Hand-over note: farmers' purchasing co-operative, first visit

The co-operative buys by open tender for its dairy members, who can no longer find staff to feed several times a day. They want an automatic feed mixing system: a stationary vertical mixer, a loading conveyor, and a wagon on an overhead rail that hands the feed out. Expect 150 plants a year.

What they need:
- Batches of 4,000 kg and wagon loads of 1,000 kg. The mix weighs about 400 kg/m³ and holds whole bales, with stones now and then. A wagon should fill within 4 minutes.
- Members load the mixer with their own loaders, which clear 3.5 m.
- The wagon gives feed to either side of the alley, doses minerals into each load, and pushes scattered feed back to the main fence. With everything on it, it may be 2.0 m wide.
- Alleys need between 7.5 and 40 m of travel. The roof steel we may hang from is 4.32 m above the floor.
- Batch and wagon load weighed to within 1%.
- People walk in the alley. Touching the wagon at either end, anywhere across its body, must stop it before it presses hard. Nobody may reach the moving parts at the mixer's outlet (EN ISO 13857).
- Supply is 400 V three-phase, with 37 kW installed at most. Barns reach 35 °C, with dust, ammonia and acid silage juice. Electrical gear to IP54.
- One lorry brings the plant with its shortest rail: 7,000 kg at most.

The tender scores price first. They will pay about €130,000 delivered and erected, so works cost should stay near €70,000. It also asks that bearings and motors can be bought in the open trade, because members do their own repairs.

How we make it, and with whom, is open.

**Design reasoning**

**Ten cubic metres under a loader**

4,000 kg at 400 kg/m³ is 10 m³. The loader clears 3.5 m, and the drive has to go under the tub, because a motor on a bridge above would stand in the loader's way. That puts the tub's floor at 0.80 m. A straight tub 2.16 m across would need 2.76 m of wall for 10 m³ and end at 3.57 m, before any guard. So I lean the wall out: 2.16 m at the foot, 2.94 m at the top, 2.045 m high. That holds 10.4 m³, or 10.2 with the auger in it, and a guard ring keeps the heap in up to 3.18 m. Two augers would mix too, but they double the gearbox, and one sweeps this tub.

The wall is 6 mm S355. Scouring is worst at the foot, so a 5 mm wear band 125 mm high goes there. Ten millimetres all over would add 16.7 m² × 4 mm × 7.85 = 520 kg, half of what I have left under the lorry's limit.

At 150 plants a year I won't pay for casting patterns, and for press dies only where bending can't give the shape. Nearly everything is laser-cut and bent sheet, sawn tube and welding. The main exceptions are the auger's 12 mm flights, which are pressed, and the trolley wheels, which are turned, hobbed and hardened.

**Turning the auger, and surviving a stone**

For the torque I take the feed's weight, a friction of 0.4 and a mean radius of 0.6 m: 39 kN × 0.4 × 0.6 = 9.4 kNm. A 30 kW motor gives 195 Nm. Through 3.5:1 and 16:1 that is 10.9 kNm before losses, at 26 rpm. The 16:1 right-angle gearbox stands up into the auger's core, and its taper rollers carry the auger, so no top bearing hangs over the feed. Six hardened knives on the flights cut the bales. The gearbox is 632 mm tall under a seat at 775 mm, so it can be let down to the floor.

At 20 kNm peak the 60 mm drive shaft carries 1,250 Nm. Its keys then see 42 kN on 82 × 4 mm, or 127 MPa. A shear bolt lets go at 1,400 Nm, well below the couplings' 2,280 Nm. At the auger that is 22.4 kNm before losses, slightly over the gearbox's rated 22 kNm, so the bolt must be weakened to let go between the 1,250 Nm peak and 22,000 ÷ 16 = 1,375 Nm, and its setting proved by test.

Tub, auger, motor and mixer cabinet all stand on four 5 t load cells, so the drive's reaction stays inside what is weighed.

The door slides up the wall. Feed pressure and its own weight ask for roughly 1.3 kN. A 7 kN electric actuator leaves room for the auger's push, and saves a hydraulic set for one movement.

**Up to the wagon**

The conveyor rises at 22.5°, so its belt has cleats. Feed 100 mm deep across the cleats' 380 mm width, at 0.5 m/s, gives 7.6 kg/s, and a wagon in 2.2 minutes. Lifting and dragging take about 1 kN; 350 Nm on the covered drum's 100 mm radius gives 3.5 kN. A bolted hood encloses the mixer's outlet. Its lid ends about 1.0 m from the door opening, further than an arm reaches, and under that end a welded plate comes down to 115 mm above the belt.

**A wagon that hangs, drives and still weighs**

A tipping body would drop its load in one heap. I use a floor chain that pushes the feed into two beaters, which drop it on a reversible cross belt. The body is 1.0 m wide inside and holds 3.0 m³ behind the beaters, against the 2.5 m³ needed. The drives, and the bearings of floor chain and beaters, sit outside the feed. Over flaps, motors and cables the wagon is 1.75 m wide.

The floor chain drags 1,000 kg at a friction of 0.5: 4.9 kN × 98 mm = 480 Nm, against 900 Nm. The beaters get 88 Nm, or 440 N at the tine tips; tearing long silage is a matter for trial. The cross belt needs about 100 N and has 530 N. The mineral screw has 26 Nm, also to be proved with caked minerals.

I allow 2.5 t for the loaded wagon. Starting at 0.3 m/s² with 2% rolling resistance takes 1.24 kN. Each of the two trolleys gives 81 Nm × 42/50 ÷ 50 mm = 1.36 kN. The rail is an S355 I-section, 180 × 90 mm. Its longest span, 5.16 m beside the loading place, sees 12.3 kN in the middle: 15.8 kNm on 175 cm³, or 90 MPa.

Weighing and driving fight each other, because a rigid link past a load cell steals weight. So each hanger has a 3 t cell with ball eyes, and a separate 32 mm rod slides in a sleeve on the front trolley: it passes push and pull, but no weight. The hangers turn on bushes under the trolleys. Clamped there, the pull would act 625 mm below the wheel treads on a wheelbase of 140 mm; free, it acts 255 mm below, and a trolley is more than twice as hard to tip.

The rod then limits the end stops. A full-speed hit at the front end carries ½ × 2,500 × 0.29² = 105 J. Two buffers 120 mm long and soft should hold the force to about 4.2 kN, an estimate to be checked on the maker's force curve before release. On a 0.40 m lever that is 520 MPa in the rod, which is why it is quenched and tempered 42CrMo4 at about 750 MPa. Buffers that pushed with more than about 6 kN between them would bend it. So could a hit with the travel motors still pushing, so an end limit switch cuts them just ahead of the buffers.

**Barn air, cables and money**

The auger's converter loses about 900 W and the other gear 150 W. Cabinet walls and roof fan carry off 30 W/K, so with everything inside it would run 35 K above the barn, at 70 °C. I put the heat sink out through the back wall. About 270 W stays in: 9 K, or 44 °C.

The wagon is fed by 54 m of flat cable in loops beside the rail. A stiff rod tows the first carrier, which keeps the supply cable high above the beaters.

Price decides the metal. The cross conveyor's frame and bed, where wet feed lies on thin sheet, are stainless 304. Rail and portal are galvanised, and most of the rest is painted mild or structural steel. A stainless tub would last longer in silage juice, but not at this price. How long the painted one lasts isn't shown: the buyer must name a life, and the wall's yearly loss be measured against it.

Assembly starts with the chassis on its legs, then the cells and the tub with its gearbox, the shaft, reducer and motor. The auger comes in from above, then door, guard ring and cabinet. The conveyor is set clear of the weighed parts. Rail and portal go up next, then the wagon is hung, and festoon and buffers follow. Most shafts run in standard flange units and most gear motors slide off keyed shafts, so a member can change either. The two travel motors are harder: gears pressed on their shafts hold them.

**Against the note**

- Batch: met, but only just: 10.2 m³ up to the rim for 10. Whether a full tub cuts whole bales and mixes without spilling is to be tested. Wagon load: met, 3.0 m³ for 2.5.
- Filling in 4 minutes: 2.2 calculated, to be tested. At one corner the belt reaches only about 55 mm past the wagon's wall, so the conveyor's head needs a deflector if feed spills there.
- Loading height: met, 3.18 m under 3.5 m. Wagon width: met, 1.75 m of 2.0 m.
- Travel of 7.5 to 40 m: met. Three rail lengths give 8.7 m; seven more of 5.2 m give 45 m. The hangers meet the roof at 4.32 m.
- Feed to either side: met. The plough pushes to one fence only, as asked. Mineral dosing: to be tested.
- Weighing to 1%: to be tested, with friction in the rod's sleeve as the doubt. 1% of the wagon load is 98 N; a sleeve that rubs harder needs a low-friction liner.
- Stopping on contact: to be tested before release. An edge on the bumper alone would cover 540 mm, and one on the rear wall 1,106 mm; neither would cover the flaps and motors that stand out beside the body. So both edges sit on square tubes, welded to the bumper and the rear wall, that reach 899 mm from the rail's middle on one side and 851 mm on the other: 1,750 mm, the wagon's full width. Each gives 75 mm; stopping takes about 17 mm of reaction and 42 mm of braking at 1 m/s², 59 mm in all.
- Reach at the outlet: missed at the door's actuator, met by calculation at the lid's end. The lid alone would leave a gap some 0.4 m high above the belt, which lets a shoulder in. The plate under its end closes that to 115 mm. For openings up to 120 mm the standard asks for 850 mm of distance, and the plate stands 1,347 − 429 = 918 mm from the edge of the door, the nearest moving part. Before release that guard is to be tested against the standard, and with feed 100 mm deep, which might jam under it. The miss is the notch on top of the hood where the actuator passes: (120 − 30) / 2 = 45 mm by 85 mm stay free on each side of its rod. That too asks for 850 mm, and the door's foot rises to 890 − 800 = 90 mm below it. A fixed cover over the actuator and the door's path must close it, with no gap over 20 mm and none within 120 mm of a moving part. The model still lacks this cover.
- Installed power: met on the motors' nameplates, 36.3 kW of 37. Missed as a draw with all at full load: the auger converter's 0.9 kW of losses alone makes 37.2 kW. Unless the buyer confirms that nameplates count, the controllers must keep mixer and wagon from full load together. IP54 and 35 °C: to be tested. The wagon's cabinet has five converters and no fan, so its heat must be worked out first.
- Mass: met by estimate, 6,000 kg of 7,000. The tub's rim is 2.97 m across, though, so the lorry needs a wide-load permit.
- Open-trade parts: met for bearings and motors.
- Cost: not costed; parts and labour must be added up against the €70,000 works cost before we bid. Painted steel, cut and bent sheet, and standard drives serve it.

One chore remains: the large sheets come off the laser with sharp edges, which must be dressed by hand before painting.

design.py (build123d, millimetres) builds the pieces and their assembly, and ends with product, the parts list, where each made piece names the folder of its shop programs. Its other words: bodies: what moves as one, the first standing still; joins: how the copies of a body hold; joints: a tree, each at 0 in the pose drawn; stops: copies that meet at the end of a range; loops: pins that close a linkage; couples: gears, screws, belts and cables; cables: drawn only; order: each copy with the way it comes from, and how far; show: about six seconds of the product at work; stands: false if it is held, hung or bolted down; mounted: what a wall, door or bench holds; carries: the load of its use; yearly: how many are made in a year; spec: the ratings, loads, sizes and flows of such a product; drives: what moves each axis; tools: tool points with their payload. Part 1 of 7:

FILE: design.py
"""Automatic feed mixing system: stationary vertical mixer, loading conveyor and rail wagon."""
import math

from build123d import *


X, Y, Z = Vector(1, 0, 0), Vector(0, 1, 0), Vector(0, 0, 1)
SIDES = (1, -1)
SEAM = 0.1  # root gap where rolled or pressed plate is welded
BEND_R = {2: 2, 3: 4, 4: 5, 5: 6, 6: 8, 10: 15}  # inside radius by thickness
CLEAR = {3: 3.4, 4: 4.5, 5: 5.5, 6: 6.6, 8: 9, 10: 11, 12: 13.5, 16: 17.5, 20: 22}  # ISO 273 medium
PITCH = {3: 0.5, 4: 0.7, 5: 0.8, 6: 1, 8: 1.25, 10: 1.5, 12: 1.75, 16: 2, 20: 2.5}
HEXAGON = {5: (8, 3.5), 6: (10, 4), 8: (13, 5.3), 10: (16, 6.4), 12: (18, 7.5), 16: (24, 10), 20: (30, 12.5)}  # across flats, head
LOCK_NUT = {5: (4.7, 6.2), 8: (6.8, 9.2), 10: (8.4, 11.4), 12: (10.8, 14.4), 16: (14.8, 19.6), 20: (18, 24)}  # hexagon, overall
KEY = {25: (8, 7, 4), 40: (12, 8, 5), 50: (14, 9, 5.5), 55: (16, 10, 6), 60: (18, 11, 7)}  # DIN 6885 by shaft: width, height, depth
WASHER, LARGE_WASHER = {5: (5.3, 10, 1), 10: (10.5, 20, 2), 12: (13, 24, 2.5), 16: (17, 30, 3)}, (8.4, 24, 2)  # ISO 7089 and ISO 7093: bore, outside, thickness
CLINCH, STANDOFF_D = {5: (6.4, 8.8, 3.2), 6: (8.8, 11, 4)}, 4.2  # self-clinching nuts: hole, body, height
RIVET_NUT = {4: (6, 10), 8: (11, 16)}  # hole, length
BUSH, BUSH_HOLE, BUSH_FLOAT = (22, 2.5), 22.5, 1  # a bolt is tightened on its bush, and what sits on the bush stays free
SHAFT_PLAY, PRESS, LEAD_IN = 0.04, 0.02, 0.4

# ---- Mixer, about its own axis: the motor points to -y, the door to +y
MIXER_TURN = -15
LEG_XY, LEG, LEG_L, LEG_BOLT_Z = 890, (100, 100, 5), 780, 440
FOOT, FOOT_T = (210, 130), 12
SLEEVE, SLEEVE_Z, SLEEVE_L, SLEEVE_CAP_T = (110, 110, 4), 340, 640, 5
BEAM, BEAM_Z, FRONT_BEAM_Z = (80, 160, 5), 602, 425
BEAM_X = LEG_XY + (SLEEVE[0] - BEAM[0]) / 2
BEAM_L = 2 * LEG_XY - SLEEVE[0]
GUSSET_T, GUSSET_BOLTS = 15, [(y, BEAM_Z + z) for y in (130, 240) for z in (-42, 42)]
CRUSH_TUBE = (20, 3)
CELL_Y, CELL_H, CELL_PAD_T, CELL_BOLTS, CELL_ARM = 520, 38, 20, (-19, 19), 114
BEARER, BEARER_X, BLOCK = (100, 80, 6), 330, (80, 20)
LOAD_MOUNT, MOUNT_THREAD = (80, 40), 18
CROSS_BEARER_L = 2 * (BEAM_X - CELL_ARM) - BLOCK[0]
FLOOR_Z, FLOOR_T, FLOOR_R, FLOOR_HOLE = 800, 15, 1095, 340
FLOOR_TOP = FLOOR_Z + FLOOR_T
TUB_R, RIM_R, TUB_H, WALL_T, SECTOR = 1080, 1470, 2045, 6, 60
LEAN = math.degrees(math.atan2(RIM_R - TUB_R, TUB_H))
BAND_T, BAND_H = 5, 125
RIM, RIM_T = (1395, 1485), 8
RIM_Z = FLOOR_TOP + TUB_H + WALL_T * math.sin(math.radians(LEAN))
FACETS, FACET_T, FACET_R, FACET_LEAN, FACET_L, FACET_BOLT_R, RING_RIB_T = 18, 3, 1428, 21, 315, 1455, 6
DOOR_ANGLE, DOOR_OPENING, DOOR_TRAVEL = 90, (36, 770), 800
DOOR_R, DOOR_ARC, DOOR_T, DOOR_H, DOOR_HALF, DOOR_GAP, DOOR_EDGE = 1420, 15, 6, 840, 429, 4, -45
GUIDE_Y, GUIDE_T, GUIDE_L, SLIDE_W, GUIDE_BOLTS = 436, 8, 1650, 26, [(-28, 125 + 350 * k) for k in range(5)]
DOOR_PLAY, SILL_LIP, LIP_SQUEEZE = 1.5, (45, 6), 1
SILL_STRIP, SILL_STRIP_Z, SILL_STRIP_END, SILL_BOLT_ANGLES = (4, 30), 27, 10, range(-14, 15, 4)
JAMB_Y, JAMB_GAP, DOOR_RIB, DOOR_RIB_Z, DOOR_RIB_ARC = 386, 1.5, (40, 8), 55, 27
LUG_H, LUG_T, EYE_W, ROD_EYE, CASE_EYE = 45, 8, 24, 120, 1960
COUNTER_ANGLES, COUNTER_T, COUNTER_SLOT, COUNTER_SWING, COUNTER_BEVEL = (-34, 146), 12, (150, 570), 30, 25
COUNTER_PIVOT, COUNTER_STOP_R, COUNTER_PIN_R, COUNTER_CHEEK_T, PIN_HOLE, PIN_PULL, PIN_SCREWS, PIN_FLANGE_T = (45, 185), 280, 345, 8, 16.3, 25, (-27, 27), 4
LADDER_ANGLE, LADDER_R, LADDER_W, LADDER_Z, LADDER_BEND = -56, 1530, 365, (325, 2775), 75
STILE, RUNG, LADDER_STAY_Z, STAY_T, STAY_BOLTS = (25, 40, 2.5), (25, 25, 2), 2600, 8, (-60, 60)
RUNG_Z = [FLOOR_Z + RUNG[0] / 2 + 250 * k for k in range(-1, 5)] + [2400]
STOP_POST, STOP_POST_L = (25, 25, 2), 380
DRIVE_Z, DRIVE_SHAFT, DRIVE_SHAFT_Y, COUPLING_L = 650, 60, (-400, -1030), 220
SEAT_T, GEAR_FLANGE_T, GEAR_BASE_PCD, GEAR_OUT_PCD, GEAR_BOLTS, GEAR_OUT_Z, GEAR_PILOT = 25, 25, 430, 270, 12, 1130, 200  # the gearbox can be let down to the floor and drawn out
PLANETARY_RATIO, REDUCER_RATIO = 16, 3.5
MOTOR_Y, MOTOR_D, MOTOR_L, MOTOR_PCD, MOTOR_SPIGOT, MOTOR_SHAFT = -1430, 400, 780, 350, 300, 55  # IEC 200L, flange B5
CHEEK_X, CHEEK_T, TRAY_Z, TRAY_Y, BULKHEAD_Y = 310, 10, 440, (-1540, -1225), -1125
TRAY_BOLTS, BULKHEAD_BOLTS = [(y, 490) for y in (-1500, -1440, -1380)], [(-1185, z) for z in (530, 640, 750)]
SHAFT_GUARD_Y, SHAFT_GUARD_Z, SHAFT_GUARD_BOLTS = (-1110, -300), 545, [(y, 580) for y in (-620, -920)]
REDUCER_FEET, REDUCER_FOOT_T = [(x, y) for x in (-175, 175) for y in (-1260, -1350)], 20
SHELF_Z, SHELF_T, SHELF_Y, SHELF_HOLE = 1110, 6, (-2170, -1110), (0, -1700)
STAND_X, STAND_T, STAND_Y, DECK_T = 310, 4, (-2130, -1720), 10
TANK_BOLTS = [(-1775, z) for z in (1380, 1620)]
STAND_PLUG, STAND_PLUG_AT = 40, (-1795, 1525)
CORE, CORE_Z, CORE_FLANGE_T, CORE_TOP, CORE_SLANT, CAP_RING_T, CAP_T = (406.4, 10), 825, 25, 2340, 20, 12, 8
FLIGHT_Z, FLIGHT_T, FLIGHT_PITCH, FLIGHT_R = 838, 12, 560, (1040, 900, 780, 680, 590, 510)  # a radius each half turn
KNIFE_ANGLES, KNIFE_T, KNIFE_BOLTS, KNIFE_EDGE, KNIFE_BEVEL = (140, 300, 450, 600, 760, 865), 8, (-60, 60), ((25, -150), (165, 130)), 20
KNIFE_HEAD = 33.6  # ISO 10642 M16
SCRAPER_BAR_T, SCRAPER_T, SCRAPER_EDGE, SCRAPER_BEVEL, SCRAPER_BOLTS = 12, 12, -120, 35, [(x, -45) for x in (300, 520, 740, 960)]
SCRAPER_Z, SCRAPER_BAR_W, SCRAPER_LAND, SUNK_HEAD = FLOOR_TOP + 5, 100, 4, 26.88  # the blade hangs under its bar, on ISO 10642 M12

# ---- Cabinets: x across, y from the front to the back, z up from the underside
CASE_T, DOOR_DEPTH, RETURN_W, PANEL_GAP, DEVICE_HOLE, DEVICE_L = 2, 20, 40, 20, 22.5, 44
MIXER_CASE, MIXER_CASE_AT = (700, 330, 800), (0, -2160, 1230)
WAGON_CASE, WAGON_CASE_AT = (600, 190, 600), (0, -3432, 1235)
MIXER_CASE_BOLTS = [(x, y) for x in (-270, 270) for y in (55, 215)]
WAGON_CASE_BOLTS = [(x, z) for x in (-260, 260) for z in (40, 560)]
MIXER_GLANDS = [(x, y) for y in (90, 160) for x in (-140, -70, 0, 70, 140)]
POWER_GLANDS, CLINCH_HOLE = [MIXER_GLANDS[5]], CLINCH[5][0]
MIXER_DOOR, WAGON_DOOR = (36, MIXER_CASE[2] - 6), (4, WAGON_CASE[2] - 4)  # lower and upper edge
GASKET, FOAM_LIP = (18, 14), (10, 5.8)  # width and height; the shut door squeezes the lip to 4
DOOR_EARTH = (75, 110)  # from the hinge side and the underside
FILTER_AT, FILTER_CUT, FILTER_SCREWS = (165, 160), 177, [(x, y) for x in (-96, 96) for y in (-80, 80)]
ISOLATOR, ISOLATOR_AT, ISOLATOR_ENTRY, ISOLATOR_SCREWS = (170, 250, 110), (165, 645), (44, 92), [(x, y) for x in (-65, 65) for y in (-105, 105)]
WAGON_GLANDS = [(x, y) for y in (30, 70) for x in (-200, -145, -65, 120, 170, 220)]
MIXER_LAMPS, MIXER_SELECTORS = [(-190, 525), (-75, 525), (150, 525), (-190, 260)], [(x, 420) for x in (-190, -75, 150)]
MIXER_BUTTONS, MIXER_RED_BUTTON, MIXER_STOP = [(-75, 260), (150, 260)], (40, 260), (-40, 135)
MIXER_BEACON, ROOF_FAN, ROOF_FAN_SCREWS = (-170, 160), (150, 190), [(x, y) for x in (-55, 55) for y in (-55, 55)]
DISPLAY_AT, DISPLAY_CUT, WAGON_BUTTON, WAGON_STOP = (-10, 410), (130, 180), (-5, 245), (-5, 142)
SOCKET_AT, SOCKET_SCREWS, BEACON_SHELF_Z, BEACON_SHELF_T = (70, 330), [(x, y) for x in (-40, 40) for y in (-40, 40)], 465, 4
DIN_RAIL_L, DIN_SCREWS = 300, (-135, 135)  # EN 60715, 35 x 7.5
MIXER_RAILS, WAGON_RAILS = [(120, z) for z in (130, 300, 470, 650)], [(0, 120), (-75, 290), (-75, 470)]
CONVERTER, CONVERTER_AT, CONVERTER_DEPTH, CONVERTER_FLANGE, CONVERTER_FLANGE_T = (226, 490), (-170, 470), 135, (266, 546), 6  # its part inside the cabinet
CONVERTER_SCREWS, MOTOR_TERMINAL_Y = [(x, y) for x in (-125, 125) for y in (-255, -85, 85, 255)], 210
HEAT_SINK, HEAT_SINK_DEPTH, HEAT_SINK_CUT = (206, 470), 110, (207, 471)  # it stands out through the back wall
FLANGE_SEAL, FLANGE_GROOVE = (224, 488), (13, 4)  # the seal's middle line; width and depth of its groove
PLATE_MARGIN, PLATE_NOTCH, PLATE_RELIEF = (65, 55), (-26, 190), 4  # the mixer's mounting plate is cut back round the converter
BOARD, BOARD_T, BOARD_SCREWS, SPACER_H = (110, 80), 1.6, [(x, y) for x in (-50, 50) for y in (-35, 35)], 10
CELL_TERMINALS, CONTROL_TERMINALS, MIXER_BOARD, WAGON_BOARD = (48, 13), [(-32, 33), (32, 33)], (-165, 120), (160, 230)
EARTH_AT, MIXER_LANES, WAGON_LANES = (215, 70), (70, 194, 387, 570, 740), (60, 184, 384, 565)  # the wires run in lanes between the rails

# ---- Bought bearings and gear motors
FLANGE_UNIT = {50: (157, 115, 18, 40, 52, 16, 30), 40: (144, 100, 16, 36, 49, 12, 30), 25: (99, 68, 14, 27, 34, 10, 25)}  # ISO 3228, by bore: bolt centres, width, flange, housing, ring, bolt and its length
WORM_BOX = {50: (90, 145, 120, 140, 260, 190), 40: (90, 100, 110, 180, 400, 190), 25: (50, 52, 90, 130, 270, 100)}  # by bore: offset, radius, width, motor across and long, torque arm
GEAR_GAP = {50: 61, 40: 61, 25: 51}  # from a bearing's plate to its gear motor
COLLAR_L, ARM_T, SPACER_D, KEY_L = 16, 8, {40: 45, 25: 24}, {25: 40, 40: 56, 50: 90, 60: 100}
TORQUE_POST, HEAVY_ARM, POST_THREAD = 45, (48, 12), 26  # conveyor and floor chain: the arm's width and thickness, on an M16 bolt

# ---- Conveyor: x up the slope from the tail drum, y across, z square to the belt
TAIL_AT, SLOPE, CONVEYOR_L = (-270, 1450, 175), 22.5, 6000
CHORD, CHORD_Y, CHORD_Z, CHORD_X = (40, 40, 3), 280, 100, (-110, 5880)
FRAME_Y = CHORD_Y + CHORD[0] / 2
UPRIGHT, UPRIGHT_X = (30, 30, 3), [726 + 500 * k for k in range(10)]
SHEET_T, PANEL_X, PANEL_L, GUARD_X, GUARD_L, GUARD_Z, HOOD_TOP, HOOD_T = 2, 200, 1860, 2460, 1820, (120, 185, 290), 1390, 3
GUARD_FLARE, GUARD_LIP, GUARD_R = 20, 25, 10
END_PLATE_T, DRUM_D, DRUM, DRUM_L, DISC_T, BELT_W, BELT_T, CLEATS = 12, 200, (180, 4), 500, 8, 490, 5, (24, 380, 25)
CROWN = 1.5  # each third of a drum's lagging falls by this toward its end
STUB, STUB_L, STRUT, STRUT_FOOT_X, FOOT_SPREAD = (60, 60, 3), 75, (42.4, 2.6), 4860, 650
STRUT_FOOT, STRUT_FOOT_T, STRUT_ANCHOR_Y = (80, 170), 8, 62
STUB_AT = {"post": (UPRIGHT_X[8], 50), "brace": (UPRIGHT_X[5], -45)}
HOOD_X, GUARD_Y, TIE_X = 465, FRAME_Y - 9, [*UPRIGHT_X[::2], 5600]
HOOD_SILL_Z, HOOD_RIM, HOOD_GAP, COWL_AT, COWL_NOTCH = 780, 30, 15, (110, 890), (95, 120)  # in the mixer's frame; the hood keeps clear of the weighed tub
LID_END, LID_BOLT_X, TAIL_GUARD_Z, TAIL_GUARD_BOLTS = 1350, (-400, 540, 1280), (15, 240, 330), [(y, 295) for y in (-220, 220)]
OUTLET_GAP = 115  # from the belt up to the outlet guard; up to 120, EN ISO 13857 asks for 850 of distance
CHUTE_TOP, CHUTE_ANGLE, CHUTE_L, CHUTE_BOLTS, RUBBER_T, FLAP_LAP = 765, 50, 480, (-200, 0, 200), 6, 50
CHORD_LUG, CHORD_LUG_X = (60, 36, 8), 4460
TAKE_UP_T, TAKE_UP_BACK, TAKE_UP_BOLTS, LUG_SIZE, JACK_H, JACK_L = 15, 200, [(-135, -35), (-135, 35)], (40, 26, 15), 11, 80
SLACKEN, TIGHTEN = 10, 45  # what a take-up gives each way
TAKE_UP_HALF, LEDGE, LEDGE_L, SHAFT_SLOT = {40: 120, 25: 76}, (12, 10), 120, {40: 50, 25: 34}  # each take-up plate slides on a ledge
SCRAPER_TIE, BELT_SCRAPER_W, BELT_SCRAPER_T, BELT_SCRAPER_BOLTS, CONVEYOR_STOP_X, WAGON_SWITCH_AT = (10, 40), 420, 8, (-150, 150), 1500, (-275, -75)
CONVEYOR_ARM, BEATER_ARM, CHAIN_ARM, CROSS_ARM, DOSER_ARM = -25, 25, 40, 35, 70  # angles of the torque arms

# ---- Portal and rail
RAIL_X, RAIL_Z, RAIL_L = 5950, 3000, 5200
RAIL, CROSSBEAM = (90, 180, 10, 8), (110, 220, 10, 6)
RAIL_TOP = RAIL_Z + RAIL[1]
PORTAL_Y, COLUMN_X, COLUMN, COLUMN_L, BASE_T, JOINT_T = -3410, (4480, 8000), (180, 180, 6), 4300, 20, 12
CROSSBEAM_L = COLUMN_X[1] - COLUMN_X[0] - COLUMN[0] - 2 * JOINT_T
JOINT_BOLTS = [(y, z) for y in (-45, 45) for z in (-145, 145)]
RAIL_BOLTS = [(x, y) for x in (-26, 26) for y in (-32, 32)]
END_RAIL_L = 3000  # the last length is cut to suit the barn
RAIL_ENDS, ROOF_Z, RAIL_HANGER = (PORTAL_Y - RAIL_L - END_RAIL_L, PORTAL_Y + RAIL_L), BASE_T + COLUMN_L, (60, 60, 4)
RAIL_HANGER_Y = (RAIL_ENDS[0] + 45, PORTAL_Y - RAIL_L + 45, -6400, RAIL_ENDS[1] - 45)
FISHPLATE, FISHPLATE_T, SPLICE_SCREWS, STIFFENER_T = (300, 120), (10, 12), [(y, z) for y in (-115, -45, 45, 115) for z in (-35, 35)], 10
MARKER, MARKER_STOPS, MARKER_SWITCH_Z = (60, 30, 3), (-8500, -5900, -3700, -1500, 0), 3120
TRAVEL, BUFFER_AT, BUFFER_T, BUFFER_BRACKET_H, BUFFER_BOLTS = (-8600, 100), (70, 3090), 10, 130, (45, 85)
BUFFER_D, BUFFER_L, BUFFER_STUD, STRIKER_T = 80, 120, (12, 30), 8  # long and soft, to spare the drive rod
LIMIT_SWITCH, LIMIT_LEAD = (40, 46, 40), 20  # the switch is under the middle of its marker so far before the buffers touch
FESTOON_X, FESTOON_ARM, TRACK, TRACK_T, TRACK_CLAMP_H, SOCKET_HOLE = 515, (30, 30, 2), 30, 2, 12, 21
TRACK_Y, TRACK_TOP = (-14300, 1880), RAIL_TOP - TRACK_CLAMP_H  # the track runs on past the rail's end, for the towing carrier
FESTOON_ARM_Y = (-11450, -9900, -8400, -6800, -5200, -3200, -1500, 100, 1660)
ROOF_ARM_Y = (-12850, -14200)  # the arms past the rail's end hang from the roof
CARRIER_L, PACK_PITCH, PACKED, TOWING_Y, CLAMP_Y = 100, 110, 41, -5410, 1700
CARRIER_Y = [TOWING_Y + PACK_PITCH * (k + 1) for k in range(PACKED)] + [-380 + 420 * k for k in range(5)]  # a close pack, and loose ones behind it
SADDLE_Z, SADDLE_R, CARRIER_Z = -110, 22, (-68, -36)  # from the top of the track
LOOP_DROP, LOOP_CABLE, LOOP_X = 520, 6, (-9, -3, 3, 9)  # 54 m of flat cable 4 x 4 mm2 in 47 loops, drawn core by core
LOOP_BOX_W, LOOP_BOX_Y, LOOP_BOX_Z = 85, (55, 160), (-200, -65)
TOW_ROD, TOW_END, TOW_BEND, TOW_THREAD, TOW_EYE, SUPPLY_SAG = 16, 100, 80, 20, 12, 100  # a rigid rod tows the first carrier
TOW_PIN, TOW_PIN_HEAD, TOW_PIN_THREAD, CARRIER_EYE_D, CARRIER_EYE_T = (12, 10), (18, 9), 16, 12.5, 8  # ISO 7379 shoulder screw; the carrier's eye is loose on it
TOWING_BRACKET_X, TOWING_BRACKET_Z, TOWING_BRACKET_T, BRACKET_EYE, CARRIER_EYE = (225, 190), (2840, 2930), 8, (165, 2895), (-58, -180)

# ---- Wagon: x from the rail's middle; y and z are the building's
BODY_X, BODY_Y, BODY_Z, BODY_T = 500, (-2750, 650), (780, 2190), 3
SILL, TOP_RAIL, RIB, RIB_Y = (50, 80, 4), (60, 60, 3), (40, 60, 2), (-2715, -1785, -1185, -585, 15, 615)
FRONT_BEAM, FRONT_BEAM_L, HANGER_BEAM, HANGER_Y = (80, 160, 4), 1170, (100, 100, 5), (-2600, 500)
CHAIN_FRONT, CHAIN_PITCH, CHAIN_Z, CHAIN_X, CHAIN_R, CHAIN_PLATE, CHAIN_TEETH = -2420, 50.8, 980, 470, 88, 20, 12
CHAIN_Y, CHAIN_KEY_L = (CHAIN_FRONT, CHAIN_FRONT + 55 * CHAIN_PITCH), 125  # 122 links
CHAIN_INSIDE, LINK_PLATE_T, SPROCKET_HUB = 13, 3, {50: 90, 40: 30}  # the drive shaft is 50, the idler shaft 40
SLAT, SLAT_L, SLAT_PITCH, SLATS = (40, 40, 4), 2 * (CHAIN_X - LINK_PLATE_T) - CHAIN_INSIDE, 6 * CHAIN_PITCH, 9  # to each run; the two that lie on the sprockets are left out
BED_Y, WEAR_RAIL = (CHAIN_FRONT + 120, 190), (12, 3)  # the bed ends over the cross belt
BED_SIDE, BED_RAMP = 26.5, (30, -30)  # the legs at its sides; length and angle of the ramp at its rear
BED_TIE, BED_TIE_Y = (40, 60, 3), (-2240, -1800, -1200, -600, 0)
PAN_Y, PAN_L, PAN_Z, PAN_SIDE, PAN_TIES = (-799, -2234), 1430, CHAIN_Z - CHAIN_R - SLAT[1] - 0.5, 66, (350, 1080)
PAN_BOLTS = [(y, BODY_Z[0] + SILL[1] / 2) for y in (150, 715, 1370)]
BEATER_SPROCKET_R, BEATER_SPROCKET_TEETH, BEATER_CHAIN_PLATE, BEATER_CHAIN_PITCH = 50, 19, 16, 19.05
BEATER_Z = (1340, 1340 + 22.5 * BEATER_CHAIN_PITCH)  # 64 links
BEATER_R, BEATER_TUBE, BEATER_L, BEATER_STARS, STAR_T = 200, (88.9, 4), 960, 7, 5
BEATER_CHAIN_INSIDE, TENSIONER_BOLTS = 11.7, [(-135, z) for z in (-60, 60)]
COVER_T, COVER_HALF, COVER_Z = 12, 260, (862, 2040)
COVER_BOLTS = [(y, z) for y in (-235, 235) for z in (1120, 1550, 2000)]
COVER_RIB_Z, COVER_RIB_L, COVER_STIFFENER, COVER_STIFFENER_Y, COVER_STIFFENER_L = 1690, 480, (30, 8), 150, 420
CHAIN_GUARD_X, CHAIN_GUARD_Y, CHAIN_GUARD_Z = 740, (CHAIN_FRONT - 190, CHAIN_FRONT + 100), (940, 1880)
HOPPER_X, HOPPER_Y, HOPPER_Z, HOPPER_KNEE, DOSER_Z, DOSER_R = 410, -3230, 2040, 1250, 860, 36
HOPPER_T, FRONT_POST, DOSER_TUBE, LID_KNOBS, SENSOR_AT, SENSOR_NOSE = 4, (80, 80, 4), (76.1, 2), (-250, 250), (-85, 985), 30
JUNCTION_AT, BOX_SCREWS, GUARD_BOLTS = (500, 900), (-35, 35), [(CHAIN_GUARD_Y[0] - 18, z) for z in (1000, 1420, 1820)]
HOPPER_BOLTS, HEADER_BOLT, HOPPER_EAR_Z = [(440, z) for z in (1300, 1405, 1510)], (330, 2005), 1535
CASE_RAIL_T, DOSER_PAD_T = 12, 12
HEADER_Z, CORNER_X, CORNER_Z, CORNER_STEP, CORNER_LEAN, CORNER_T, CORNER_GUSSET = 1970, 418, (1545, 2040), 45, 8, 4, (105, 250)
DOSER_END_Y, DOSER_BRACKET, DOSER_SEAL = -2650, (140, 10), 46
BUMPER, BUMPER_X, BUMPER_Y, BUMPER_Z, BUMPER_R = (25, 2), 340, -3510, (1070, 790), 55
EDGE_DEPTH = 120  # a safety edge gives 75, more than the loaded wagon needs to stop
EDGE_X, EDGE_TUBE = (-851, 899), (25, 25, 2)  # the wagon's full width, over flaps, motors and cables
EDGE_SCREWS, EDGE_THREAD = (-750, -400, -150, 150, 400, 750), 13
FRONT_EDGE_Z, REAR_EDGE_Z = BUMPER_Z[1] - (BUMPER[0] + EDGE_TUBE[1]) / 2, 820
CROSS_AT, CROSS_SPAN, CROSS_HALF, CROSS_T, CROSS_H, SKIRT_H = (35, -2540, 540), 1400, 271, 3, 200, 136
CROSS_DRUM_D, CROSS_DRUM, CROSS_BELT_T, CROSS_PLATE_T, CROSS_TAB_X, CROSS_TAB_T, CROSS_BOLT_Z = 120, (108, 3), 4, 12, 528, 12, 700
PLOUGH_Y, PLOUGH, PLOUGH_Z, PLOUGH_T = -940, [(340, -740), (-450, -100), (-450, 100), (340, 740)], (45, 430), 5
PLOUGH_POST, PLOUGH_CHEEK_T, PLOUGH_TIE_Z, PLOUGH_BOLT_Z, LIP_T, LIP_BOLTS, LIP_STRIP = (60, 60, 4), 8, 350, (550, 650), 10, (100, 500, 900), (30, 4)
WHEEL_D, WHEEL_Y, WHEEL_X, GEAR_X, GEAR_W, MODULE, WHEEL_TEETH, PINION_TEETH = 100, 70, 22, 47, 20, 3, 42, 50
WHEEL_Z = RAIL_Z + RAIL[2] + WHEEL_D / 2
PINION_Z = WHEEL_Z - math.sqrt((MODULE * (WHEEL_TEETH + PINION_TEETH) / 2) ** 2 - WHEEL_Y ** 2)
WHEEL_BEARING, BACKLASH = (20, 47, 20.6), 0.2  # 3204-2RS
TROLLEY_X, TROLLEY_T, TROLLEY_HALF, TROLLEY_Z, TROLLEY_BACK = 72, 12, 150, (2805, 3130), 84
TROLLEY_CORNER = 15
TROLLEY_MOTOR_BOLTS = [(x, z) for x in (-28, 28) for z in (-68, -26)]
HANGER_PINS, HANGER_BAR, LINK_T = (2755, 2385, 2245), (50, 20), 25
HANGER_BUSH, TROLLEY_LUG_HOLE, TROLLEY_LUG_T = (30, 4.5), 30.5, 20  # a hanger swings freely under its trolley, so that all four wheels stay down
ROD_D, ROD_L, ROD_THREAD, ROD_SLEEVE, ROD_SLEEVE_Z = 32, 550, 32, (45, 4), (2815, 2895)  # the drive rod takes the drive and the brakes past the load cell
ROD_BRACKET_Z, ROD_BRACKET_W, ROD_BRACKET_T, ROD_BRACKET_DEPTH, ROD_HOLE, ROD_POST_T = (2325, 2455), (85, 60), 6, 64, 32.5, 15
SAFETY_X, SAFETY_Z, SAFETY_LUG_L, SAFETY_CHAIN, END_LINK = 38, (2725, 2215), 110, (8, 24, 17), (10, 66)  # wire, pitch and links; wire and length inside
WIPER_T, WIPER_PLAY, WIPER_SCREWS = 10, (8, 2, 4), (2992, 3024)  # play beside, over and under the rail's foot; the wheels' flanges guide


# ---- Materials and finishes
S235, S355, DC01, WEAR = "mild steel S235", "structural steel S355", "steel DC01", "wear steel 450 HB"
STAINLESS, FREE_CUTTING, C45 = "stainless steel 304", "free-cutting steel 11SMnPb30", "steel C45"
BLACK, GREY, AUGER_GREY, BRIGHT_PAINT = "#16181c paint", "#8f9cb3 paint", "#6f7378 paint", "#d8dade paint"
BLUE, RING_BLUE, WAGON_BLUE, DARK_BLUE = "#123f94 paint", "#3f6299 paint", "#1d5cc4 paint", "#16336e paint"
PANEL_BLUE, PANEL_GREY, GREY_POWDER, WHITE_POWDER = "#1c4f9e paint", "#8a8f9c paint", "#a9b4c8 paint", "#eceef0 paint"
BRIGHT, GALVANISED, BRUSHED = "zinc steel", "zinc steel", "stainless steel"


# ======================================================================== Sketches and features that many pieces share

def sin(degrees):
    return math.sin(math.radians(degrees))


def cos(degrees):
    return math.cos(math.radians(degrees))


def polar(r, degrees):
    return r * cos(degrees), r * sin(degrees)


def circle_of(pcd, count, first=0):
    return [polar(pcd / 2, first + 360 * k / count) for k in range(count)]


def at(x=0, y=0, z=0, up=Z, right=None):
    """A place whose own z points along up, and its own x along right."""
    return Plane((x, y, z), x_dir=right or (Y if abs(up.X) > 0.9 else X), z_dir=up).location


def rectangle(w, h, r=0, centre=(0, 0)):
    with BuildSketch() as s, Locations(centre):
        RectangleRounded(w, h, r) if r else Rectangle(w, h)
    return s.sketch


def between(x0, y0, x1, y1, r=0):
    return rectangle(abs(x1 - x0), abs(y1 - y0), r, ((x0 + x1) / 2, (y0 + y1) / 2))


def outline(points, r=0):
    with BuildSketch() as s:
        Polygon(*points, align=None)
        if r:
            fillet(s.vertices(), r)
    return s.sketch


def disc(d, bore=0, centre=(0, 0)):
    with BuildSketch() as s, Locations(centre):
        Circle(d / 2)
        if bore:
            Circle(bore / 2, mode=Mode.SUBTRACT)
    return s.sketch


def slot(a, b, width):
    with BuildSketch() as s:
        SlotCenterPoint(((a[0] + b[0]) / 2, (a[1] + b[1]) / 2), b, width)
    return s.sketch


def hexagon(flats):
    with BuildSketch() as s:
        RegularPolygon(flats / 2, 6, major_radius=False)
    return s.sketch


def box_tube(w, h, wall):
    """Cold-formed hollow section, EN 10219."""
    with BuildSketch() as s:
        RectangleRounded(w, h, 2 * wall)
        RectangleRounded(w - 2 * wall, h - 2 * wall, wall, mode=Mode.SUBTRACT)
    return s.sketch


def pipe(d, wall):
    return disc(d, d - 2 * wall)


def bent(points, t, r=None):
    """The section of a sheet that is folded at each corner of its middle line; r is the inside radius, if not the usual one."""
    with BuildSketch() as s:
        with BuildLine():
            FilletPolyline(*points, radius=(r or BEND_R[t]) + t / 2)
        trace(line_width=t)
    return s.sketch


def ring_sector(r0, r1, angle):
    with BuildSketch() as s:
        with BuildLine():
            inner, outer = (CenterArc((0, 0), r, -angle / 2, angle) for r in (r0, r1))
            Line(inner @ 0, outer @ 0)
            Line(inner @ 1, outer @ 1)
        make_face()
    return s.sketch


def loop(span, r, t):
    """A band t thick round two wheels of radius r, at x = 0 and x = span."""
    with BuildSketch() as s, Locations((span / 2, 0)):
        SlotCenterToCenter(span, 2 * (r + t))
        SlotCenterToCenter(span, 2 * r, mode=Mode.SUBTRACT)
    return s.sketch


def key_slot(d, r=0):
    """A hub's DIN 6885 keyway, which points along +x."""
    width, height, depth = KEY[d]
    return between(0, -width / 2, d / 2 + height - depth + 0.3, width / 2, r)


def keyed_bore(d):
    with BuildSketch() as s:
        Circle(d / 2)
        add(key_slot(d))
    return s.sketch


def involute(teeth):
    """A spur gear of 20 degrees, with a tooth on +x."""
    pitch = MODULE * teeth / 2
    base, root, tip = pitch * cos(20), pitch - 1.25 * MODULE, pitch + MODULE

    def half(r):
        a = math.acos(min(base / r, 1))
        return math.degrees((math.pi * MODULE / 2 - BACKLASH) / (2 * pitch) + math.tan(math.radians(20)) - math.radians(20) - math.tan(a) + a)

    with BuildSketch() as s:
        with BuildLine():
            for k in range(teeth):
                turn, step = 360 * k / teeth, 360 / teeth
                for side in SIDES:
                    ThreePointArc(*(polar(r, turn + side * half(r)) for r in (root, pitch - 0.3 * MODULE, tip)))
                Line(polar(tip, turn - half(tip)), polar(tip, turn + half(tip)))
                Line(polar(root, turn + half(root)), polar(root, turn + step - half(root)))
        make_face()
        fillet([v for v in s.vertices() if math.hypot(v.X, v.Y) < pitch], 1)
    return s.sketch


def on(z):
    return Plane.XY.offset(z)


def cut(sketch, depth, both=False):
    extrude(sketch, depth, both=both, mode=Mode.SUBTRACT)


def holes(d, points, plane=Plane.XY, depth=None):
    with Locations(plane), Locations(*points):
        Hole(d / 2, depth)


def turned(points, mode=Mode.ADD, place=Location()):
    """Revolves a half section (radius, height) about the z of a place."""
    revolve(place * (Plane.XZ * outline(points)), Axis.Z.located(place), mode=mode)


def flange(a, b, t, leg, angle=90):
    """Folds a leg from the edge a to b of a sheet that lies on z = 0; the sheet is to the left of that edge."""
    a, b, r = Vector(a), Vector(b), BEND_R[t]
    edge = Face(Wire.make_polygon([a, b, b + Z * t, a + Z * t]))
    hinge = Axis(a + Z * (t + r), a - b) if angle > 0 else Axis(a - Z * r, b - a)
    way = (b - a).cross(Z).normalized().rotate(Axis((0, 0, 0), hinge.direction), abs(angle))
    add([Solid.revolve(edge, abs(angle), hinge), Solid.extrude(edge.rotate(hinge, abs(angle)), way * leg)])


def keyway(d, z, length=None):
    """Mills the seat of a key, which faces +x, with its middle at z."""
    width, _, depth = KEY[d]
    half = ((length or KEY_L[d]) - width) / 2
    cut(Plane.YZ.offset(d / 2 - depth) * slot((0, z - half), (0, z + half), width), d)


def female(d, start, end, pitch=None):
    return {"male": False, "d": d, "pitch": pitch or PITCH[d], "from": list(start), "to": list(end)}


def male(d, start, end, pitch=None):
    return {**female(d, start, end, pitch), "male": True}


# ======================================================================== Standard parts

def hex_bolt(d, length):
    flats, head = HEXAGON[d]
    with BuildPart() as p:
        extrude(hexagon(flats), head)
        turned([(0, 0), (d / 2, 0), (d / 2, 0.6 - length), (d / 2 - 0.6, -length), (0, -length)])
    return p.part


def lock_nut(d):
    flats, (body, overall) = HEXAGON[d][0], LOCK_NUT[d]
    with BuildPart() as p:
        extrude(hexagon(flats), body)
        turned([(0, body), (0.47 * flats, body), (0.4 * flats, overall), (0, overall)])
        Hole(d / 2)
    return p.part


def jam_nut(d):
    with BuildPart() as p:
        extrude(hexagon(HEXAGON[d][0]), LOCK_NUT[d][0])
        Hole(d / 2)
    return p.part


def washer(bore, outside, t):
    with BuildPart() as p:
        extrude(disc(outside, bore), t)
    return p.part


def rivet_nut(d):
    """Drawn without the bulge that setting it raises"""
    hole, length = RIVET_NUT[d]
    with BuildPart() as p:
        extrude(disc(hole + 2 * PRESS, d), -length)
    return p.part


def bush(held):
    """Precision tube, a little longer than what it holds."""
    with BuildPart() as p:
        extrude(pipe(*BUSH), (held + BUSH_FLOAT) / 2, both=True)
    return p.part


def sunk_screw(d, length, head):
    with BuildPart() as p:
        turned([(0, 0), (head / 2, 0), (d / 2, (d - head) / 2), (d / 2, 1.2 - length), (d / 2 - 1.2, -length), (0, -length)])
        cut(hexagon(0.65 * d // 1 + 1), -0.35 * d)
    return p.part


def pan_screw(d, length):
    head, high = {3: (5.6, 2.4), 4: (8, 3.1), 5: (9.5, 3.7)}[d]
    with BuildPart() as p:
        turned([(0, high), (0.3 * head, high), (head / 2, 0.45 * high), (head / 2, 0), (d / 2, 0), (d / 2, -length), (0, -length)])
        for size in ((d, d / 5), (d / 5, d)):
            cut(on(high) * rectangle(*size), -high / 2)
    return p.part


def grub_screw(d, length):
    with BuildPart() as p:
        turned([(0, 0), (d / 2, 0), (d / 2, 0.6 - length), (d / 2 - 0.6, -length), (0, -length)])
        cut(hexagon(d / 2), -0.4 * length)
    return p.part


def parallel_key(d, length=None):
    width, height, _ = KEY[d]
    half = ((length or KEY_L[d]) - width) / 2
    with BuildPart() as p:
        extrude(slot((0, -half), (0, half), width), height)
    return p.part


def bearing_housing(bore):
    """Two-bolt flange unit on z = 0, with the insert's outer ring."""
    centres, width, foot, high, _, bolt, _ = FLANGE_UNIT[bore]
    ear, lean = 1.3 * bolt, math.degrees(math.asin((width / 2 - 1.3 * bolt) / (centres / 2)))
    with BuildPart() as p:
        with BuildSketch():
            Circle(width / 2)
            with GridLocations(centres, 0, 2, 1):
                Circle(ear)
            (ax, ay), (bx, by) = polar(width / 2, 90 - lean), polar(ear, 90 - lean)
            half = [(ax, ay), (centres / 2 + bx, by), (centres / 2 + bx, -by), (ax, -ay)]
            Polygon(*half, *((-x, -y) for x, y in half), align=None)
        extrude(amount=foot)
        turned([(0, foot), (0.46 * width, foot), (0.43 * width, high), (0, high)])
        r = bore / 2 + 8.05
        turned([(0, 0), (r, 0), (r, 9.95), (r + 6, 9.95), (r + 6, high - 7.95), (r, high - 7.95), (r, high), (0, high)], Mode.SUBTRACT)
        holes(CLEAR[bolt], [(-centres / 2, 0), (centres / 2, 0)])
    return p.part


def bearing_ring(bore):
    """The insert's wide inner ring with its balls; a grub screw in its free end locks it."""
    high, wide = FLANGE_UNIT[bore][3:5]
    r, end = bore / 2 + 8, max(wide, high + 10) + 2
    with BuildPart() as p:
        turned([(bore / 2, 2), (r, 2), (r, 10), (r + 6, 10), (r + 6, high - 8), (r, high - 8), (r, end), (bore / 2, end)])
        holes(6, [(0, high + 6)], Plane.XZ.offset(-r), 10)
    return p.part


def small_motor(d, length, place, box_way=Y):
    """A finned induction motor that stands on the z = 0 of a place, with flange, fan cover and terminal box."""
    r, cowl = d / 2, 0.66 * length
    turned([(0, 0), (0.94 * r, 0), (0.94 * r, 12), (0.7 * r, 14), (0.86 * r, 32), (0.86 * r, cowl), (r, cowl), (r, length - 14), (r - 14, length),
            (0.62 * r, length), (0.62 * r, length - 5), (0.3 * r, length - 5), (0.3 * r, length), (0, length)], place=place)
    with BuildSketch() as fins, PolarLocations(0.88 * r, 16, 11.25):
        Rectangle(0.2 * r, 4)
    extrude(place * (on(36) * fins.sketch), cowl - 36)
    box = place * at(*(box_way * 0.75 * r + Z * 0.4 * length), up=box_way, right=Z)
    extrude(box * rectangle(0.62 * d, 0.62 * d, 8), 0.25 * r + 32)


def hollow_output_room(bore, width):
    r = bore / 2 + 8.05
    turned([(0, -30), (r, -30), (r, 14.95), (r + 14, 14.95), (r + 14, width - 14.95), (r, width - 14.95), (r, width + 30), (0, width + 30)], Mode.SUBTRACT)


def torque_arm(reach, angle, heavy):
    width, t = HEAVY_ARM if heavy else (36, ARM_T)
    extrude(slot((0, 0), polar(reach, angle), width), t)
    holes(CLEAR[16 if heavy else 10], [polar(reach, angle)])


def worm_case(bore, side, length=None, arm=None, box_way=Y, half=None, heavy=False):
    """Hollow-shaft worm gear motor about z, from z = 0. The motor points along +x, on the given side in y; arm is the angle of the torque arm."""
    offset, r, width, motor, usual, reach = WORM_BOX[bore]
    half = half or r + 8
    with BuildPart() as p:
        extrude(disc(2 * r), width)
        extrude(between(-half, side * 10, half, side * (offset + 0.36 * width), 4), width)
        for x in (-0.6 * r, 0, 0.6 * r):
            cut(on(width) * rectangle(0.35 * r, 0.3 * width, 4, (x, side * (offset + 0.14 * width))), -4)
        small_motor(motor, length or usual, at(half, side * offset, width / 2, X), box_way)
        if arm is not None:
            torque_arm(reach, arm, heavy)
        hollow_output_room(bore, width)
    return p.part


def hollow_output(bore, collar=COLLAR_L):
    """The gear motor's hollow shaft with its worm wheel, and a collar for a grub screw."""
    width, r = WORM_BOX[bore][2], bore / 2 + 8
    with BuildPart() as p:
        turned([(0, -1), (r, -1), (r, 15), (r + 14, 15), (r + 14, width - 15), (r, width - 15), (r, width + collar), (0, width + collar)])
        cut(on(-1) * keyed_bore(bore), 2 * width)
        if collar == COLLAR_L:
            holes(6, [(0, width + collar / 2)], Plane.XZ.offset(-r), 10)
    return p.part


def output_thread(bore):
    z = WORM_BOX[bore][2] + COLLAR_L / 2
    return [female(6, (0, bore / 2 + 8, z), (0, bore / 2, z))]


def shaft(d, start, end, keys=(), play=SHAFT_PLAY, lengths=None):
    """Bright bar along z, ground to its fit in inserts and hubs."""
    r = (d - play) / 2
    with BuildPart() as p:
        turned([(0, start), (r - LEAD_IN, start), (r, start + LEAD_IN), (r, end - LEAD_IN), (r - LEAD_IN, end), (0, end)])
        for k, z in enumerate(keys):
            keyway(d, z, lengths and lengths[k])
    return p.part


# ======================================================================== Mixer: chassis

def make_foot():
    with BuildPart() as p:
        extrude(rectangle(*FOOT, 12), FOOT_T)
        holes(CLEAR[16], [(s * (FOOT[0] / 2 - 27), 0) for s in SIDES])  # for M16 floor anchors
    return p.part


def make_leg():
    with BuildPart() as p:
        extrude(box_tube(*LEG), LEG_L)
        holes(BUSH_HOLE, [(0, LEG_BOLT_Z - FOOT_T + 100 * k) for k in range(2)], Plane.XZ)
    return p.part


def make_leg_sleeve():
    with BuildPart() as p:
        extrude(box_tube(*SLEEVE), SLEEVE_L)
        holes(BUSH_HOLE, [(0, LEG_BOLT_Z - SLEEVE_Z)], Plane.XZ)
    return p.part


def make_leg_bush():
    return bush(SLEEVE[1])


def make_sleeve_cap():
    with BuildPart() as p:
        extrude(rectangle(SLEEVE[0] - 2, SLEEVE[1] - 2, 7), SLEEVE_CAP_T)
    return p.part


def make_end_beam():
    with BuildPart() as p:
        extrude(box_tube(*BEAM), BEAM_L / 2, both=True)
    return p.part


def make_leg_gusset():
    with BuildPart() as p:
        extrude(outline([(-25, 400), (70, 400), (290, 530), (290, 770), (-25, 770)], 12), GUSSET_T / 2, both=True)
        holes(CLEAR[12], GUSSET_BOLTS)
    return p.part


def make_side_beam():
    with BuildPart() as p:
        extrude(box_tube(*BEAM), BEAM_L / 2 - 2, both=True)
        holes(CRUSH_TUBE[0], [(z - BEAM_Z, s * (LEG_XY - y)) for y, z in GUSSET_BOLTS for s in SIDES], Plane.YZ)
    return p.part


def make_crush_tube():
    with BuildPart() as p:
        extrude(pipe(*CRUSH_TUBE), BEAM[0] / 2, both=True)
    return p.part


def make_cell_pad():
    with BuildPart() as p:
        extrude(rectangle(BEAM[0] + 6, 70, 6), CELL_PAD_T)
        holes(16, [(x, 0) for x in CELL_BOLTS])
    return p.part


def make_mixer_load_cell():
    with BuildPart() as p:
        extrude(between(-CELL_ARM - 19, -19, 38, 19), CELL_H - 4)
        extrude(disc(34, centre=(-CELL_ARM, 0)), CELL_H)
        holes(CLEAR[16], [(x, 0) for x in (*CELL_BOLTS, -CELL_ARM)])
        for s in SIDES:
            cut(Plane.XZ.offset(17 * s) * disc(24, centre=(-65, 17)), 3 * s)
    return p.part

def make_load_mount():
    """Rubber and steel in layers: the cell's load end can tilt and slide under the tub, and is centred again."""
    r, high = LOAD_MOUNT[0] / 2, LOAD_MOUNT[1]
    with BuildPart() as p:
        turned([(0, 0), (r, 0), (r, 20), (r - 2, 20), (r - 2, high - 6), (r, high - 6), (r, high), (8, high), (8, high + MOUNT_THREAD), (0, high + MOUNT_THREAD)])
        holes(16, [(0, 0)], depth=MOUNT_THREAD)
    return p.part


# ======================================================================== Mixer: weighed frame and tub

GEAR_BASE_BOLTS = circle_of(GEAR_BASE_PCD, GEAR_BOLTS, -90)[1:]  # none over the input shaft


def make_floor_half():
    with BuildPart() as p:
        extrude(ring_sector(FLOOR_HOLE / 2, FLOOR_R, 180), FLOOR_T)
    return p.part


def make_gearbox_seat():
    with BuildPart() as p:
        extrude(disc(GEAR_BASE_PCD + 70, FLOOR_HOLE - 8), SEAT_T)
        holes(20, GEAR_BASE_BOLTS)
    return p.part


def make_cross_bearer():
    with BuildPart() as p:
        extrude(box_tube(*BEARER), CROSS_BEARER_L / 2, both=True)
    return p.part


def make_long_bearer():
    with BuildPart() as p:
        extrude(box_tube(*BEARER), CELL_Y - BEARER[0] / 2, both=True)
    return p.part


def make_weigh_block():
    with BuildPart() as p:
        extrude(rectangle(*BLOCK), BLOCK[0] / 2, both=True)
        holes(16, [(0, 0)], Plane.XZ)
    return p.part


def make_drive_cheek():
    """Hangs under the floor, clear of the chassis' front beam, so that the drive is weighed with the tub."""
    root, top = -CELL_Y - BEARER[0] / 2, SHELF_Z - SHELF_T - BEND_R[SHELF_T] - 1
    with BuildPart() as p:
        extrude(outline([(root, FLOOR_Z), (-1065, FLOOR_Z), (-1110, top), (-1300, top), (-1300, 570), (-1560, 530), (-1560, 400), (-1110, 310),
                         (-965, 310), (-965, 535), (root, 535)]), CHEEK_T / 2, both=True)
        holes(CLEAR[10], TRAY_BOLTS + BULKHEAD_BOLTS)
        holes(CLEAR[5], SHAFT_GUARD_BOLTS)
    return p.part


def wall_strip(inside, t, start, end):
    """The wall's radial section from start to end up its slope, t thick, and so far inside the wall's outer face."""
    return Plane.XZ * outline([(TUB_R + s * sin(LEAN) - x * cos(LEAN), s * cos(LEAN) + x * sin(LEAN))
                               for x, s in ((inside, start), (inside, end), (inside + t, end), (inside + t, start))])


def wall_sector(inside, t, start, end, angle, mode=Mode.ADD):
    revolve(wall_strip(inside, t, start, end).rotate(Axis.Z, -angle / 2), Axis.Z, angle, mode=mode)


def on_wall(angle):
    """A place at the foot of the wall's outer face: x points out, z up the slope."""
    return Rot(0, 0, angle) * Pos(TUB_R, 0, FLOOR_TOP) * Rot(0, LEAN, 0)


def wall_face(y, s):
    """How far the wall's outer face lies behind that place's x = 0, at y to the side and s up the slope."""
    x = 0
    for _ in range(20):
        radius = TUB_R + (s * cos(LEAN) - x * sin(LEAN)) * sin(LEAN) / cos(LEAN)
        x = (math.sqrt(radius ** 2 - y ** 2) - TUB_R - s * sin(LEAN)) / cos(LEAN)
    return x


WALL_L, WALL_ARC = TUB_H / cos(LEAN), SECTOR - 0.004


def make_wall_sector():
    with BuildPart() as p:
        wall_sector(0, WALL_T, 0, WALL_L, WALL_ARC)
    return p.part


def make_slotted_wall_sector():
    place = Pos(0, 0, -FLOOR_TOP) * on_wall(COUNTER_ANGLES[0] % SECTOR - SECTOR / 2)
    with BuildPart() as p:
        wall_sector(0, WALL_T, 0, WALL_L, WALL_ARC)
        cut(place * (Plane.YZ * between(-COUNTER_T / 2 - 1, COUNTER_SLOT[0], COUNTER_T / 2 + 1, COUNTER_SLOT[1])), 20, both=True)
    return p.part


def make_door_wall_sector():
    with BuildPart() as p:
        wall_sector(0, WALL_T, 0, WALL_L, WALL_ARC)
        wall_sector(-10, WALL_T + 20, -10, DOOR_OPENING[1], DOOR_OPENING[0], Mode.SUBTRACT)
    return p.part


def make_wear_band():
    with BuildPart() as p:
        wall_sector(WALL_T + SEAM, BAND_T, -1, BAND_H, SECTOR - 0.1)
    return p.part


def make_rim_segment():
    with BuildPart() as p:
        extrude(ring_sector(*RIM, WALL_ARC), RIM_T)
        holes(8, [polar(FACET_BOLT_R, k * 360 / FACETS) for k in (-1, 0, 1)])
    return p.part


FACET_FOOT = BEND_R[FACET_T] + FACET_T - BEND_R[FACET_T] * sin(FACET_LEAN)  # height of the facet's lower edge above the rim
FACET_PLACE = at(FACET_R, 0, RIM_Z + RIM_T + FACET_FOOT, Vector(cos(FACET_LEAN), 0, sin(FACET_LEAN)), Y) * Pos(0, 0, -FACET_T)


def make_ring_facet():
    """A panel of the guard ring, with a foot for the rim and a lip along the top."""
    slant = sin(180 / FACETS) / cos(180 / FACETS)
    low, high = ((FACET_R - FACET_T - s * sin(FACET_LEAN)) * slant - RING_RIB_T / 2 - 0.15 for s in (0, FACET_L))
    with BuildPart() as p:
        extrude(outline([(-low, 0), (low, 0), (high, FACET_L), (-high, FACET_L)]), FACET_T)
        flange((-140, 0), (140, 0), FACET_T, 42, 90 - FACET_LEAN)
        flange((high, FACET_L), (-high, FACET_L), FACET_T, 22, 90 + FACET_LEAN)
        holes(CLEAR[8], [(0, 0)], Plane(FACET_PLACE.inverse() * Pos(FACET_BOLT_R, 0, RIM_Z + RIM_T)), 10)
    return p.part


def make_ring_rib():
    high = FACET_FOOT + FACET_L * cos(FACET_LEAN) + 4
    foot, top = (r / cos(180 / FACETS) for r in (FACET_R + 2, FACET_R - FACET_L * sin(FACET_LEAN)))
    with BuildPart() as p:
        extrude(outline([(foot - 14, 0), (foot + 26, 0), (top + 26, high), (top - 14, high)], 3), RING_RIB_T / 2, both=True)
    return p.part


# ======================================================================== Mixer: door and counter-knives

def make_door_sill():
    with BuildPart() as p:
        extrude(between(900, -GUIDE_Y - GUIDE_T, 1200, GUIDE_Y + GUIDE_T, 15), FLOOR_T)
        cut(disc(2 * (FLOOR_R + SEAM)), FLOOR_T)
    return p.part


def make_door_guide():
    edge = [(wall_face(GUIDE_Y, s) + 2 * SEAM, s) for s in (3, GUIDE_L / 2, GUIDE_L)]
    with BuildPart() as p:
        with BuildSketch():
            with BuildLine():
                ThreePointArc(*edge)
                Polyline(edge[2], (-8, GUIDE_L), (-8, 3), edge[0])
            make_face()
        extrude(amount=GUIDE_T / 2, both=True)
        holes(CLEAR[8], GUIDE_BOLTS)
    return p.part


DOOR_SLIDE = [(DOOR_EDGE + x, y) for x, y in ((-10, 0), (-10, -SLIDE_W), (-3.4, -SLIDE_W), (-3.4, DOOR_HALF - GUIDE_Y + DOOR_PLAY), (3.4, DOOR_HALF - GUIDE_Y + DOOR_PLAY),
                                              (3.4, -SLIDE_W), (29, -SLIDE_W), (29, 0))]


def make_door_slide():
    with BuildPart() as p:
        extrude(outline(DOOR_SLIDE), GUIDE_L / 2 - 5, both=True)
        holes(CLEAR[8], [(x, s - GUIDE_L / 2) for x, s in GUIDE_BOLTS], Plane.XZ)
    return p.part


def door_section(out, t, half):
    """A strip t thick that follows the door, so far outside its inner face: rolled to the wall's widest curve, with flat edges."""
    r, small = DOOR_R + out + t / 2, BEND_R[DOOR_T] + DOOR_T - out - t / 2
    straight = (DOOR_GAP + DOOR_T / 2 - DOOR_EDGE - (r + small) * (1 - cos(DOOR_ARC))) / sin(DOOR_ARC)
    with BuildSketch() as s:
        with BuildLine():
            bow = CenterArc((DOOR_GAP - DOOR_R, 0), r, -DOOR_ARC, 2 * DOOR_ARC)
            for side, end in ((1, 1), (-1, 0)):
                flat = Line(bow @ end, bow @ end + bow % end * side * straight)
                knee = JernArc(flat @ 1, flat % 1, small, -side * DOOR_ARC)
                Line(knee @ 1, ((knee @ 1).X, side * half))
        trace(line_width=t)
    return s.sketch


def on_door_foot(angle, out):
    """A place at the height of the lip's bolts, so far round the door and so far outside its inner face; z points out."""
    return Pos(DOOR_GAP - DOOR_R, 0, SILL_STRIP_Z) * Rot(0, 0, angle) * at(DOOR_R + out, 0, 0, X)


DOOR_LIFT, SILL_STRIP_OUT = 2.5, DOOR_T + SEAM / 2 + SILL_LIP[1]


def make_door():
    with BuildPart() as p:
        extrude(door_section(0, DOOR_T, DOOR_HALF), DOOR_H)
        for a in SILL_BOLT_ANGLES:
            holes(8, [(0, -DOOR_LIFT)], Plane(on_door_foot(a, 2 * DOOR_T)), 3 * DOOR_T)
    return p.part


def make_door_rib():
    """Keeps the door's foot from bowing out under the feed."""
    r = DOOR_R + DOOR_T + SEAM / 2
    with BuildPart() as p:
        extrude(Pos(DOOR_GAP - DOOR_R, 0) * ring_sector(r, r + DOOR_RIB[0], DOOR_RIB_ARC), DOOR_RIB[1])
    return p.part


def make_door_jamb():
    """Closes the gap between wall and door; its toe reaches under the door to the sill's lip."""
    back, toe, tilt = DOOR_EDGE - DOOR_T / 2 - JAMB_GAP, DOOR_EDGE + DOOR_T / 2 - 0.5, sin(LEAN) / cos(LEAN)
    foot = wall_face(JAMB_Y, -14) * tilt + SEAM
    edge = [(wall_face(JAMB_Y, s) + SEAM, s) for s in (foot, DOOR_H / 2, DOOR_H)]
    with BuildPart() as p:
        with BuildSketch():
            with BuildLine():
                ThreePointArc(*edge)
                Polyline(edge[2], (back, DOOR_H), (back, 1.5), (toe, 1.5), (toe, toe * tilt + SEAM), edge[0])
            make_face()
        extrude(amount=GUIDE_T / 2, both=True)
    return p.part


def make_sill_lip():
    with BuildPart() as p:
        extrude(on(-15) * door_section(DOOR_T + SEAM / 2, SILL_LIP[1], JAMB_Y + GUIDE_T), SILL_LIP[0] + 15)
        split(bisect_by=Plane(Rot(0, -LEAN, 0)).offset(-LIP_SQUEEZE), keep=Keep.TOP)
        for a in SILL_BOLT_ANGLES:
            holes(CLEAR[8], [(0, 0)], Plane(on_door_foot(a, SILL_STRIP_OUT + SILL_LIP[1])), 3 * SILL_LIP[1])
    return p.part


SILL_STRIP_R = DOOR_R + SILL_STRIP_OUT + SILL_STRIP[0] / 2
SILL_STRIP_KNEE = Vector(DOOR_GAP - DOOR_R + SILL_STRIP_R / cos(DOOR_ARC), 0, SILL_STRIP_Z)
SILL_STRIP_PATH = [SILL_STRIP_KNEE + Vector(-sin(DOOR_ARC) * abs(s), cos(DOOR_ARC) * s) * (SILL_STRIP_R * sin(DOOR_ARC) / cos(DOOR_ARC) + SILL_STRIP_END) for s in (-1, 0, 1)]


def make_sill_strip():
    """Rolled flat bar, which clamps the lip to the door"""
    with BuildPart() as p:
        with BuildSketch(on(SILL_STRIP_Z)):
            with BuildLine():
                FilletPolyline(*((corner.X, corner.Y) for corner in SILL_STRIP_PATH), radius=SILL_STRIP_R)
            trace(line_width=SILL_STRIP[0])
        extrude(amount=SILL_STRIP[1] / 2, both=True)
        for a in SILL_BOLT_ANGLES:
            holes(CLEAR[8], [(0, 0)], Plane(on_door_foot(a, SILL_STRIP_OUT + 2 * SILL_STRIP[0])), 3 * SILL_STRIP[0])
    return p.part


def make_actuator_lug():
    with BuildPart() as p:
        extrude(outline([(0, -45), (LUG_H + 24, -24), (LUG_H + 24, 24), (0, 45)], 4), LUG_T / 2, both=True)
        holes(PIN_HOLE, [(LUG_H, 0)])
    return p.part


ROD_X = DOOR_GAP + DOOR_T + LUG_H


def make_door_actuator_case():
    foot = ROD_EYE + 880
    with BuildPart() as p:
        extrude(on(foot) * disc(56, centre=(ROD_X, 0)), CASE_EYE - foot - 100)
        extrude(on(CASE_EYE - 125) * between(25, -38, 105, 132, 20), 70)
        extrude(on(CASE_EYE - 360) * disc(78, centre=(65, 88)), 240)
        extrude(Plane.XZ * slot((LUG_H, CASE_EYE - 60), (LUG_H, CASE_EYE), 40), EYE_W / 2, both=True)
        holes(BUSH_HOLE, [(LUG_H, CASE_EYE)], Plane.XZ)
        cut(on(foot) * disc(30.1, centre=(ROD_X, 0)), 30)
        cut(on(foot + 20) * disc(40.1, centre=(ROD_X, 0)), DOOR_TRAVEL + 20)
    return p.part


def make_door_actuator_rod():
    with BuildPart() as p:
        turned([(0, 50), (15, 50), (15, 900), (20, 900), (20, 920), (0, 920)], place=Pos(ROD_X, 0, ROD_EYE))
        extrude(Plane.XZ * slot((ROD_X, ROD_EYE), (ROD_X, ROD_EYE + 45), 40), EYE_W / 2, both=True)
        holes(BUSH_HOLE, [(ROD_X, ROD_EYE)], Plane.XZ)
    return p.part


def make_actuator_bush():
    return bush(EYE_W)


def make_counter_knife_bush():
    return bush(COUNTER_T)


def make_counter_knife_cheek():
    with BuildPart() as p:
        extrude(between(SEAM / 2 - COUNTER_PIVOT[0], -50, 28, COUNTER_PIN_R + 55, 5), COUNTER_CHEEK_T / 2, both=True)
        holes(PIN_HOLE, [(0, r) for r in (0, COUNTER_STOP_R, COUNTER_PIN_R)])
        holes(8, [(0, COUNTER_PIN_R + y) for y in PIN_SCREWS])
    return p.part


COUNTER_EDGE = (polar(COUNTER_PIN_R + 26, 128), (-24, -14))


def bevel(a, b, angle, t, z=0):
    """Grinds a cutting edge from a to b at the height z; the plate lies to the left of it, and the bevel climbs by t."""
    a, b = Vector(*a, z), Vector(*b, z)
    way, slope = (b - a).normalized(), sin(angle) / cos(angle)
    high = math.copysign(t + 1, angle)
    cut(Plane(a - way * 60, x_dir=Z.cross(way), z_dir=way) * outline([(-2, -2 * slope), (high / slope, high), (-2, high)][::1 if angle > 0 else -1]), (b - a).length + 120)
